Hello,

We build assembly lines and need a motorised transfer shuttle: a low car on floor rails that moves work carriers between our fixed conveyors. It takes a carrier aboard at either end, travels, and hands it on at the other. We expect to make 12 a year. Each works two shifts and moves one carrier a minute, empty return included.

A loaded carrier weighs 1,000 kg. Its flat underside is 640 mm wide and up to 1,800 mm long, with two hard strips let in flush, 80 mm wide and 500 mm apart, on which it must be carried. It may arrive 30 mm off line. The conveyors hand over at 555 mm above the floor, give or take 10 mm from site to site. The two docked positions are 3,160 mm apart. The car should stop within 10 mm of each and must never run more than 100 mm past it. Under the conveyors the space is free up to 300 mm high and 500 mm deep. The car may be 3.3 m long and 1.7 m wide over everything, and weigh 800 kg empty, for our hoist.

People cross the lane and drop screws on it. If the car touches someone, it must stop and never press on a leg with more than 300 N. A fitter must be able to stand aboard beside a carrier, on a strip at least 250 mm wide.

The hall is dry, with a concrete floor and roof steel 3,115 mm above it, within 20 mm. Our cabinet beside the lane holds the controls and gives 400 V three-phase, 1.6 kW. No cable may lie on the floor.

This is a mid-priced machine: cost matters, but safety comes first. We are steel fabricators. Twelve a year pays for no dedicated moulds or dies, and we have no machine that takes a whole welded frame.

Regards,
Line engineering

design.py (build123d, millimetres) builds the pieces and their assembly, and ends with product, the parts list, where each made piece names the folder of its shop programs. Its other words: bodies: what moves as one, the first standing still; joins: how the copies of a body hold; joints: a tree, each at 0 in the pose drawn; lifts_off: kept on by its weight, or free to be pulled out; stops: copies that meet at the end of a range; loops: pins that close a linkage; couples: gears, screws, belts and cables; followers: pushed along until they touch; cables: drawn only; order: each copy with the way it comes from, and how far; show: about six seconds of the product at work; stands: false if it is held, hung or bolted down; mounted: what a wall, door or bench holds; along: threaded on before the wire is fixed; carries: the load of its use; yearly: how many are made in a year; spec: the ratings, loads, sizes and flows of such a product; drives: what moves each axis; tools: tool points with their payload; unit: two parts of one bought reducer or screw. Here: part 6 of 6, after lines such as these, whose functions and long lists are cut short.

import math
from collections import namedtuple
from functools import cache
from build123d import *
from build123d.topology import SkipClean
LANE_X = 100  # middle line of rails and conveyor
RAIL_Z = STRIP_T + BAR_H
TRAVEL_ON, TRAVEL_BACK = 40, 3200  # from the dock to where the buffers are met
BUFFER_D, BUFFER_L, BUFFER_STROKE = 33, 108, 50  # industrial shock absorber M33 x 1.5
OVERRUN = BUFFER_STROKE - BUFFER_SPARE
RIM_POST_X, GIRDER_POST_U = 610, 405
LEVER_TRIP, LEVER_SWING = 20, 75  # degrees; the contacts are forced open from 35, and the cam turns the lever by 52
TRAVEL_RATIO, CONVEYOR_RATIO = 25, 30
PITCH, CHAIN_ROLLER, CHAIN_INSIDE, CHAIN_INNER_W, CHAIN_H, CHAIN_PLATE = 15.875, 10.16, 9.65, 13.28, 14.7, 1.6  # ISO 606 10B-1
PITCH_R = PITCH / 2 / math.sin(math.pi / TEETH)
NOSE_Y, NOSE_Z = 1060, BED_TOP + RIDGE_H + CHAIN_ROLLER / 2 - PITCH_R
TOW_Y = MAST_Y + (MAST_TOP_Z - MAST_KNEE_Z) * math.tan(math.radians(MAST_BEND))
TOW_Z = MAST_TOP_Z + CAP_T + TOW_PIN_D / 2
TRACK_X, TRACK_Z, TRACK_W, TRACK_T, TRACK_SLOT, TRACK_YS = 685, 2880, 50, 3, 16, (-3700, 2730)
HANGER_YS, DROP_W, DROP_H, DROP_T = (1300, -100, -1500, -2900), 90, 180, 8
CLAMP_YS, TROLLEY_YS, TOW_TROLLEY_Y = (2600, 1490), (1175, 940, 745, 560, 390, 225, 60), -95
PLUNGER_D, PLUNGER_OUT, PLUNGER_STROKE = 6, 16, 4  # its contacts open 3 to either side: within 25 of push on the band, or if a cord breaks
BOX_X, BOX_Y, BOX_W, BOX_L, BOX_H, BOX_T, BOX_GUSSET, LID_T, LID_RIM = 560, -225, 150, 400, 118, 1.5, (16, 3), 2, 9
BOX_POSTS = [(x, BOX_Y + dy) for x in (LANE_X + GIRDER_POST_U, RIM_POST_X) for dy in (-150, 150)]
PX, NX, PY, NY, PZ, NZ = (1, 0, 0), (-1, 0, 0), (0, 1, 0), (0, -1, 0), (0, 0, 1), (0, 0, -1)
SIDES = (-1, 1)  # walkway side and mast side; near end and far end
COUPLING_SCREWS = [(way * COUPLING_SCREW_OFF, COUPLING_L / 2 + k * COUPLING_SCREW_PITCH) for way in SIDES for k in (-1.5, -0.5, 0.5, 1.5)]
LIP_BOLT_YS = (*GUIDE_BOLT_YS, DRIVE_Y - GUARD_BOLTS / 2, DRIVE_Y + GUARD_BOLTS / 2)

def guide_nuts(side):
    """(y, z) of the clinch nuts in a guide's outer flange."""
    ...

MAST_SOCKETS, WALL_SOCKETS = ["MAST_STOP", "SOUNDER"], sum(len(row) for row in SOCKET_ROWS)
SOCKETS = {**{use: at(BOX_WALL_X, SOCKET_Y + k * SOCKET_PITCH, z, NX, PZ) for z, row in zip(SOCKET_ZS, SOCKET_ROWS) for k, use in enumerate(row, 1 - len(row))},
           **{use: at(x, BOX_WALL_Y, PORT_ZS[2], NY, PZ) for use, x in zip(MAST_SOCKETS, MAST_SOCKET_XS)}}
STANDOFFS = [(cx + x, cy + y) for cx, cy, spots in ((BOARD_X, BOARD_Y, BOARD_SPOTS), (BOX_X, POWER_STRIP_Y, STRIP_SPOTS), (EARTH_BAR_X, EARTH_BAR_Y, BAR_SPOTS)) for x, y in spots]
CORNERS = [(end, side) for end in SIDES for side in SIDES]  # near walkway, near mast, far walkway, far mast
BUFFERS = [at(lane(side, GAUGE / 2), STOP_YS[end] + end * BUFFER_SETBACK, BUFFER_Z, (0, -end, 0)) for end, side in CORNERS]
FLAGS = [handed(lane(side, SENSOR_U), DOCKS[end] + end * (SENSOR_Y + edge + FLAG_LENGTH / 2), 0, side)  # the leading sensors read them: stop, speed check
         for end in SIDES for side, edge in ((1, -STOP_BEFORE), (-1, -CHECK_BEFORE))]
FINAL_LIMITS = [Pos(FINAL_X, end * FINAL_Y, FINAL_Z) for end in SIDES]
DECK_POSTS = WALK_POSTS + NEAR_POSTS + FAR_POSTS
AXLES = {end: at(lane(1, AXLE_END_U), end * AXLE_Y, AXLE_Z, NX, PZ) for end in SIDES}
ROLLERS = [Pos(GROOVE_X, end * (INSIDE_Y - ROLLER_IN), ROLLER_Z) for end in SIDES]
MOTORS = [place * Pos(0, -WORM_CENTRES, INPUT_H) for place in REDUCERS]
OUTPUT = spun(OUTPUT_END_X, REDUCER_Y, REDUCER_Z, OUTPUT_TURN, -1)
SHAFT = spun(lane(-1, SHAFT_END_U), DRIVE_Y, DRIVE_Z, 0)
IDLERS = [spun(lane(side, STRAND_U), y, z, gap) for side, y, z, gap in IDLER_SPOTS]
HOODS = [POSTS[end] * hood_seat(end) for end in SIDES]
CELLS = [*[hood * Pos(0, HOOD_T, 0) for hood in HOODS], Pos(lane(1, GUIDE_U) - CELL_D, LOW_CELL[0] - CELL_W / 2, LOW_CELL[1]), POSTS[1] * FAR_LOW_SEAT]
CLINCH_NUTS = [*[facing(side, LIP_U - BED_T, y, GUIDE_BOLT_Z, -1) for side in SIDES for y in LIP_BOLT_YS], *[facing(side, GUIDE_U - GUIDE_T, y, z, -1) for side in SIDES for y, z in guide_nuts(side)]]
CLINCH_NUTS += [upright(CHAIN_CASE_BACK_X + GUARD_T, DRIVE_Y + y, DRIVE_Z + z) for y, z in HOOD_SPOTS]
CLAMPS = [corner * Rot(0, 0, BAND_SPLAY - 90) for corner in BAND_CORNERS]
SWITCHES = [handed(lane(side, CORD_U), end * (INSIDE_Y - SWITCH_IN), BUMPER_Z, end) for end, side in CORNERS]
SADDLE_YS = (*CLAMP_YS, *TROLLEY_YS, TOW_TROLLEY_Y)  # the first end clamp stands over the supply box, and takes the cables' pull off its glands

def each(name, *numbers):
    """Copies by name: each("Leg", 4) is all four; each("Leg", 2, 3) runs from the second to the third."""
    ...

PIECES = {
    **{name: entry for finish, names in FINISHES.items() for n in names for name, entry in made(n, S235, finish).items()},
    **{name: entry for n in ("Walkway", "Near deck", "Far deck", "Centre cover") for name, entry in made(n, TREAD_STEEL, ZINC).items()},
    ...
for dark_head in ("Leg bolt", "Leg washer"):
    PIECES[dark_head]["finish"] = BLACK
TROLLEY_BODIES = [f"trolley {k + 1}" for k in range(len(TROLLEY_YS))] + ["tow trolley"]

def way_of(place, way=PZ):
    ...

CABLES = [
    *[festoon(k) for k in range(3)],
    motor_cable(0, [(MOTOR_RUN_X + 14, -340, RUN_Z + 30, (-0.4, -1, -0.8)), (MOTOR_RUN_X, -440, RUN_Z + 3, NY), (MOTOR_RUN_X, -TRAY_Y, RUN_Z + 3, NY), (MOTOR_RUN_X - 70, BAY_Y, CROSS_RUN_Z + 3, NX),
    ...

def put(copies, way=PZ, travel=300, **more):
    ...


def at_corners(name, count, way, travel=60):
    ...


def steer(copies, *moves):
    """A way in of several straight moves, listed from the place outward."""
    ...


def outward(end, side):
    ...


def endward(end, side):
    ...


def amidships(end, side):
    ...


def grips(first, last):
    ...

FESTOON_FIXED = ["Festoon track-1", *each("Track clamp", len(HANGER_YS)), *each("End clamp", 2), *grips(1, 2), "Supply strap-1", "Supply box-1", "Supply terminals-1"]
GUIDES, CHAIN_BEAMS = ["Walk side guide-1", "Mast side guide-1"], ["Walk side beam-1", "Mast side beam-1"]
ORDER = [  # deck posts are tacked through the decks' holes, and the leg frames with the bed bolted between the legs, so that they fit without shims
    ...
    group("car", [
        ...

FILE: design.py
        put(["@idle set", "@drive set"], NZ, 200), *[steer(each("Axle bearing bolt", 4 * k - 3, 4 * k), (-60 * side, 0, 0), (0, 0, -220)) for k, (_, side) in enumerate(CORNERS, 1)],
        put("Coupling-1", NZ, 120), put("@travel gear", PZ, 300), steer("Coupling cap-1", (0, 0, 60), (0, 60, 0), (0, 0, 200)), put(each("Coupling screw", len(COUPLING_SCREWS)), PZ, 200),
        put(each("Torque bracket washer", 2), PZ, 10), put(each("Torque bracket bolt", 2), PZ, 30),
        steer("Coupling guard-1", (12, 0, 0), (0, 0, 90), (0, 100, 0), (0, 0, 200)), steer(each("Coupling guard bolt", 2), (40, 0, 0), (0, 0, 200)),
        put(each("Switch shelf", 4), NZ, 150), *at_corners("Shelf bolt", 2, amidships, 20), *[put([f"Cord switch-{k}", f"Cord plunger-{k}"], PZ, 150) for k in range(1, 5)], put(each("Switch screw", 8), PZ, 50),
        put("Earth tag-2", PZ, 20), put("Earth bolt-2", PZ, 20), put(each("Sealing washer", 4), PZ, 20), put(["Terminal box-1", "Earth stud-1"], PZ, 30),
        put("@panel", PZ, 130), put(each("Box screw", 4), PZ, 120), put("Earth tag-4", PZ, 120), put("Earth nut-1", PZ, 120),
        put([*each("Cable gland", 3), *each("Socket", WALL_SOCKETS + 1, len(SOCKETS))], NY, 15), put([*each("Motor gland", 2), *each("Earth gland", 3), *each("Socket", WALL_SOCKETS)], NX, 15),
        steer([*each("Gland nut", 3), *each("Socket nut", WALL_SOCKETS + 1, len(SOCKETS))], (0, 24, 0), (0, 0, BOX_H)), steer([*each("Gland nut", 4, 5), *each("Earth gland nut", 3), *each("Socket nut", WALL_SOCKETS)], (20, 0, 0), (0, 0, BOX_H)),
        put(["Junction board-1", "Power terminals-1", "Earth bar-1"], PZ, 120), put(each("Board screw", len(STANDOFFS)), PZ, 120), put("@lid", PZ, 30), put(each("Lid screw", 4), PZ, 30), put(each("Lead plug", WALL_SOCKETS), NX, 15),
        put("@leg frame 1"), put("@leg frame 2"), put(each("Foot bolt", 8), PZ, 40), put(each("Foot nut", 8), NZ, 30),
        put(["Walkway-1", "Near deck-1", "Far deck-1"], PZ, 500), put(each("Deck screw", len(DECK_POSTS)), PZ, 30), put(each("Eye bolt", 2), PZ, 40), put(each("Eye bolt", 3, 4), PZ, 40),
        put("@conveyor", PZ, 600), *at_corners("Leg washer", 2, outward, 10), *at_corners("Leg bolt", 2, outward, 30),
        steer("Chain case-1", (0, 0, -80), (60, 0, 0), (0, 172, 0), (0, 0, 30), (600, 0, 0)), put(each("Chain case bolt", 2), NZ, 20),
        put(["Walk side bracket-1", "Reflector arm-1"], NX, 20), put("Mast side bracket-1", PX, 20), put([*each("Bracket bolt", 2), *each("Bracket bolt", 5, 6), "Spare bolt-1"], NX, 20), put(each("Bracket bolt", 3, 4), PX, 20),
        put("Emergency stop-2", NX, 20), put(each("Stop screw", 3, 4), NX, 60),
        put("Reflector post-1", NX, 20), put(each("Reflector post bolt", 2), NX, 20), put(["Reflector-1", *each("Reflector", 3, 5)], PX, 20), put("Reflector-2", NX, 20), put(["Reflector screw-1", *each("Reflector screw", 3, 5)], PX, 20), put("Reflector screw-2", NX, 20),
        put(["Near cell post-1", "Far cell post-1"], PX, 20), put(each("Cell post bolt", 4), PX, 20), put(each("Cell hood", 2), PZ, 90), put("Photocell-3", NX, 60), put(each("Cell screw", 5, 6), PX, 20),
        *[step for k, hood in enumerate(HOODS, 1) for step in (put(f"Photocell-{k}", way_of(hood, NX), 60), put(each("Cell screw", 2 * k - 1, 2 * k), way_of(hood, NY), 20))],
        put("Photocell-4", way_of(CELLS[3], PY), 20), put(each("Low cell screw", 2), way_of(CELLS[3], NY), 20),
        *at_corners("Corner bracket", 1, endward, 20), *at_corners("Corner bolt", 2, endward, 20), *at_corners("Cord guide", 1, endward, 20), put("@bumper 1", PZ, 130), put("@bumper 2", PZ, 130),
        *[step for k, clamp in enumerate(CLAMPS, 1) for step in (
            put(f"Clamp plate-{k}", way_of(clamp, PY), 10), put(each("Clamp screw", 4 * k - 3, 4 * k), way_of(clamp, PY), 30), put(each("Clamp nut", 4 * k - 3, 4 * k), way_of(clamp, NY), 12))],
        *at_corners("Cord nipple", 1, endward, 20)]),
    put("@track module 1", PZ, 80), put(each("Rail dowel", 3), NY, 30), put("@track module 2", NY, 60), put([*each("Floor flag", len(FLAGS)), *each("Slow flag", 2), *each("Floor cam", 2)], PZ, 30),
    *[step for k, (end, _) in enumerate(CORNERS, 1) for step in (put([f"Buffer-{k}", f"Buffer rod-{k}"], (0, end, 0), 120), put(f"Buffer nut-{k}", (0, end, 0), 70))],
    put("@car", PZ, 200), steer("@mast", (0, 0, 5), (220, 0, 0)), put(each("Mast bolt", 6), PZ, 40), put(each("Lead plug", WALL_SOCKETS + 1, len(SOCKETS)), NY, 15),
    put([*FESTOON_FIXED, *each("Track hanger", len(HANGER_YS)), *each("Cable trolley", len(TROLLEY_YS)), "Tow trolley-1", *grips(3, len(SADDLE_YS))], PX, 100),
    put(each("Hanger bolt", 8), NX, 40), put(each("Hanger washer", 8), PX, 30), put(each("Hanger nut", 8), PX, 30),
    put(each("Supply gland", 3), PZ, 15), put(each("Supply gland", 4, 6), NZ, 15), put("Supply lid-1", NY, 30), put(each("Supply lid screw", 4), NY, 40),
]


def pairs(kind, ones, others):
    return [[a, b, kind] for a, b in zip(ones, others)]


def onto(kind, copies, *hosts):
    return [[copy, host, kind] for copy in copies for host in hosts]


def under_post(x):
    return f"{'Side beam' if abs(x) == RIM_POST_X else 'Girder'}-{1 + (x > 0)}"


END_BEAM_AT = 2 * ["Drive end beam-1"] + 2 * ["Idle end beam-1"]
JOINS = [  # all welds are MIG. The bars are stitched, 50 in 250: the plain rail on alternate sides, those of the groove outside it only, with plug welds from below; listed as whole seams
    *pairs("weld", each("Rail bar", 4), ["Guide strip-1", "Plain strip-1", "Guide strip-2", "Plain strip-2"]), *pairs("weld", each("Keeper bar", 2), each("Guide strip", 2)),
    *pairs("weld", each("Stop block", 4), ["Rail bar-3", "Rail bar-4", "Rail bar-1", "Rail bar-2"]),  # fillets of 6 across the rail and 3 along it
    *[join for k in (1, 2) for join in onto("weld", each("Gauge tie", 2 * k - 1, 2 * k), f"Guide strip-{k}", f"Plain strip-{k}")],
    *onto("weld", each("Cross tray", 2), *each("Girder", 2)), *onto("weld", each("Cross member", 3), "Cable tray-1"),
    *onto("weld", [*each("Side beam", 2), *each("Girder", 2)], "Drive end beam-1", "Idle end beam-1"), *onto("weld", each("Cross member", 3), *each("Girder", 2)),
    *onto("weld", each("Long outrigger", 3), "Girder-1", "Side beam-1"), *onto("weld", each("Short outrigger", 3), "Girder-2", "Side beam-2"),
    *pairs("weld", each("Bearing pad", 4), 2 * each("Girder", 2)), *pairs("weld", each("Eye boss", 4), 2 * each("Side beam", 2)), *onto("weld", ["Mast pad-1"], "Side beam-2", "Girder-2"),
    *pairs("weld", each("Deck post", len(DECK_POSTS + BOX_POSTS)), [under_post(x) for x, _ in DECK_POSTS + BOX_POSTS]),
    *pairs("weld", each("Leg", 4), each("Leg foot", 4)), *pairs("weld", each("Leg foot", 4), sorted(2 * each("Leg tie", 2))),
    *onto("weld", [*each("Bearer", 4), *each("Saddle", 2), "Motor plate-1"], *CHAIN_BEAMS), *pairs("weld", each("Drive plate", 2), CHAIN_BEAMS), *pairs("weld", each("Jack lug", 2), CHAIN_BEAMS),
    *pairs("weld", each("Hanger", 4), sorted(2 * each("Saddle", 2))), *pairs("weld", each("Nose plate", 8), sorted(2 * each("Nose block", 4))), ["Torque lug-1", "Torque bracket-1", "weld"],
    *onto("weld", ["Rung-1", "Mast brace-1", "Mast foot-1"], "Long post-1", "Short post-1"), *onto("weld", ["Long post-1", "Mast cap-1"], "Mast arm-1"), ["Tow pin-1", "Mast cap-1", "weld"],
    ["Bush housing-1", "Torque arm-1", "weld"], *pairs("weld", each("Roller boss", 2), each("Roller bracket", 2)),
    *onto("weld", [*each("Jack lug", 3, 4), "Slot cover-1"], "Motor plate-1"), ["Chain hood-1", "Bearer-2", "weld"],
    *onto("weld", each("Thread boss", 2), "Drive end beam-1"), *pairs("weld", each("Roller pad", 2), END_BEAM_AT[::2]),
    *pairs("glue", each("Tyre", 4), each("Wheel centre", 4)),  # cast on over a bonding coat
    *pairs("press", each("Clinch nut", len(CLINCH_NUTS)), [beam for beam in CHAIN_BEAMS for _ in LIP_BOLT_YS] + [guide for guide, side in zip(GUIDES, SIDES) for _ in guide_nuts(side)] + 2 * ["Chain case back-1"]),
    ["Torque bush-1", "Bush housing-1", "press"], *onto("press", each("Standoff", len(STANDOFFS)), "Mounting plate-1"),
    *onto("clamp", ["Coupling-1"], "Drive axle-1", "Stub shaft-1"),

    *onto("snap", [*each("Grommet", 3), "Post plug-1"], "Long post-1"), *pairs("clamp", each("Edge trim", 4), sorted(2 * each("Bumper band", 2))),
]


def wheel_set(first):
    names = ("Axle bearing ring", "Wheel key", "Wheel centre", "Tyre")
    return [copy for name in names for copy in each(name, first, first + 1)] + each("Axle grub screw", 2 * first - 1, 2 * first + 2)


def end_bolts(*numbers):
    return [f"{name}-{k}" for name in ("End washer", "Lock washer", "End bolt") for k in numbers]


def put_copies(steps):
    return [copy for step in steps for copy in (put_copies(step["steps"]) if "group" in step else step["put"]) if copy[0] != "@"]


RAILS = [*each("Guide strip", 2), *each("Plain strip", 2)]
FIXED = [*RAILS, *each("Floor flag", len(FLAGS)), *each("Slow flag", 2), *each("Floor cam", 2), *each("Track hanger", len(HANGER_YS))]
MOVING = {
    "drive axle": ["Drive axle-1", *wheel_set(1), "Coupling-1", "Coupling cap-1", *each("Coupling key", 2), *each("Coupling screw", len(COUPLING_SCREWS)), "Stub shaft-1", "Travel worm wheel-1", "Reducer key-1", *end_bolts(1, 3)],
    "idle axle": ["Idle axle-1", *wheel_set(3), *end_bolts(4, 5)],
    "travel rotor": ["Travel rotor-1", "Travel worm-1"],
    "cross shaft": ["Cross shaft-1", *each("Shaft bearing ring", 2), *each("Shaft grub screw", 4), *each("Sprocket", 3), *each("Sprocket key", 3), *each("Sprocket set screw", 3)],
    "output shaft": ["Output shaft-1", "Conveyor worm wheel-1", "Reducer key-2", *end_bolts(2), "Sprocket-4", "Sprocket key-4", "Sprocket set screw-4"],
    "conveyor rotor": ["Conveyor rotor-1", "Conveyor worm-1"],
    **{f"idler {k}": [f"Idler-{k}"] for k in range(1, 9)},
    **{f"guide roller {k}": [f"Guide roller-{k}"] for k in (1, 2)},
    **{f"cord switch {k}": [f"Cord plunger-{k}"] for k in range(1, 5)},
    **{f"final limit {k}": [f"Final limit lever-{k}"] for k in (1, 2)},
    **{f"buffer {k}": [f"Buffer rod-{k}"] for k in range(1, 5)},
    **dict(zip(TROLLEY_BODIES, ([copy, *grips(k, k)] for k, copy in enumerate([*each("Cable trolley", len(TROLLEY_YS)), "Tow trolley-1"], 3)))),
}
TRACK = [*FIXED, *each("Rail bar", 4), *each("Keeper bar", 2), *each("Gauge tie", 4), *each("Rail dowel", 3), *each("Stop block", 4), *each("Buffer", 4), *each("Buffer nut", 4),
         *FESTOON_FIXED, *each("Hanger bolt", 8), *each("Hanger washer", 8), *each("Hanger nut", 8), *each("Supply gland", 6), "Supply lid-1", *each("Supply lid screw", 4)]
CAR = [copy for copy in put_copies(ORDER) if copy not in TRACK + sum(MOVING.values(), [])]
SHARES = [(k + 1) / len(TROLLEY_BODIES) for k in range(len(TROLLEY_BODIES))]  # of the travel; in use the loops straighten one after another
TRAVEL_RANGE = [-TRAVEL_BACK - OVERRUN, TRAVEL_ON + OVERRUN]


def hinge(name, place, body=None, **more):
    return {"name": name, "type": "hinge", "on": "car", "moves": body or name, "at": list(place.position), "axis": [abs(v) for v in way_of(place)], **more}


product = {
    "name": "Rail-guided transfer shuttle",
    "yearly": 12,
    "pieces": PIECES,
    "bodies": {"track": TRACK, "car": CAR, **MOVING},
    "joins": JOINS,
    "joints": [
        {"name": "travel", "type": "slide", "on": "track", "moves": "car", "at": [LANE_X, 0, RAIL_Z], "axis": list(PY), "range": TRAVEL_RANGE, "lifts_off": True},  # its weight keeps it on the rails
        hinge("drive axle", AXLES[-1]), hinge("idle axle", AXLES[1]), hinge("travel rotor", MOTORS[0]),
        hinge("conveyor", SHAFT, "cross shaft"), hinge("output shaft", OUTPUT), hinge("conveyor rotor", MOTORS[1]),
        *[hinge(f"idler {k}", place) for k, place in enumerate(IDLERS, 1)],
        *[hinge(f"guide roller {k}", place) for k, place in enumerate(ROLLERS, 1)],
        *[{"name": f"cord switch {k}", "type": "slide", "on": "car", "moves": f"cord switch {k}", "at": list(place.position), "axis": list(PY), "range": [-PLUNGER_STROKE, PLUNGER_STROKE]} for k, place in enumerate(SWITCHES, 1)],
        *[hinge(f"final limit {k}", place, axis=[-end, 0, 0], range=[0, LEVER_SWING]) for k, end, place in zip((1, 2), SIDES, FINAL_LIMITS)],
        *[{"name": f"buffer {k}", "type": "slide", "on": "track", "moves": f"buffer {k}", "at": list(place.position), "axis": list(way_of(place, NZ)), "range": [0, BUFFER_STROKE]} for k, place in enumerate(BUFFERS, 1)],
        *[{"name": body, "type": "slide", "on": "track", "moves": body, "at": [TRACK_X, y, TRACK_Z], "axis": list(PY), "range": [limit * share for limit in TRAVEL_RANGE]}
          for body, y, share in zip(TROLLEY_BODIES, (*TROLLEY_YS, TOW_TROLLEY_Y), SHARES)],
    ],
    "stops": [{"joint": "travel", "at": limit, "between": [END_BEAM_AT[k - 1], f"Stop block-{k}"]} for k, limit in zip((1, 3), TRAVEL_RANGE)],
    "followers": [*[{"joint": f"buffer {k}", "between": [f"Buffer rod-{k}", beam], "toward": -1} for k, beam in enumerate(END_BEAM_AT, 1)],
                  *[{"joint": f"final limit {k}", "between": [f"Final limit lever-{k}", f"Floor cam-{k}"], "toward": -1} for k in (1, 2)]],
    "couples": [
        {"follows": "drive axle", "drive": "travel", "between": ["Tyre-1", "Rail bar-1"], "friction": True},
        {"follows": "idle axle", "drive": "travel", "between": ["Tyre-3", "Rail bar-1"], "friction": True},
        {"follows": "travel rotor", "drive": "drive axle", "ratio": TRAVEL_RATIO, "between": ["Travel worm-1", "Travel worm wheel-1"], "unit": True},
        {"follows": "output shaft", "drive": "conveyor", "between": ["Sprocket-4", "Sprocket-3"], "belt": "Primary chain-1"},
        {"follows": "conveyor rotor", "drive": "output shaft", "ratio": CONVEYOR_RATIO, "between": ["Conveyor worm-1", "Conveyor worm wheel-1"], "unit": True},
        *[{"follows": f"idler {k}", "drive": "conveyor", "between": [f"Idler-{k}", f"Sprocket-{2 - k % 2}"], "belt": f"Carrying chain-{2 - k % 2}", "crossed": k > 4} for k in range(1, 9)],
        *[{"follows": body, "drive": "travel", "ratio": share, "cable": True} for body, share in zip(TROLLEY_BODIES[:-1], SHARES)],
    ],
    "loops": [{"between": ["tow trolley", "car"], "type": "slot", "along": list(PZ), "at": [TRACK_X, TOW_Y, TOW_Z], "axis": list(PX)}],  # the tow pin in its slot
    "drives": [
        {"joint": "travel", "by": ["Travel stator-1", "Travel rotor-1"], "rated": 1240, "peak": 1860, "speed": 469, "brake": True},  # 5.1 N m x 25 x 0.78 on wheels of 80 radius
        {"joint": "conveyor", "by": ["Conveyor stator-1", "Conveyor rotor-1"], "rated": 113, "peak": 170, "speed": 280, "brake": True},  # 5.1 N m x 30 x 0.74; 185 mm/s at the chains; 1000 kg on their rollers ask 52 N m, 78 from rest
    ],
    "tools": [{"on": "Carrying chain-1", "at": [LANE_X, 0, NOSE_Z + PITCH_R + CHAIN_H / 2], "payload_kg": 1000}],
    "carries": [{"on": each("Carrying chain", 2), "newtons": 9810}],
    "cables": CABLES,
    "order": ORDER,
    "show": [{"move": {"conveyor": 540}, "seconds": 1.5, "steady": True}, {"move": {"travel": -1700}, "seconds": 3.5}, {"move": {"conveyor": 1080}, "seconds": 1.5, "steady": True}],
    "stands": False,
    "mounted": FIXED,
    "spec": {"grams": 930000, "volts": 400, "watts": 1600},
}
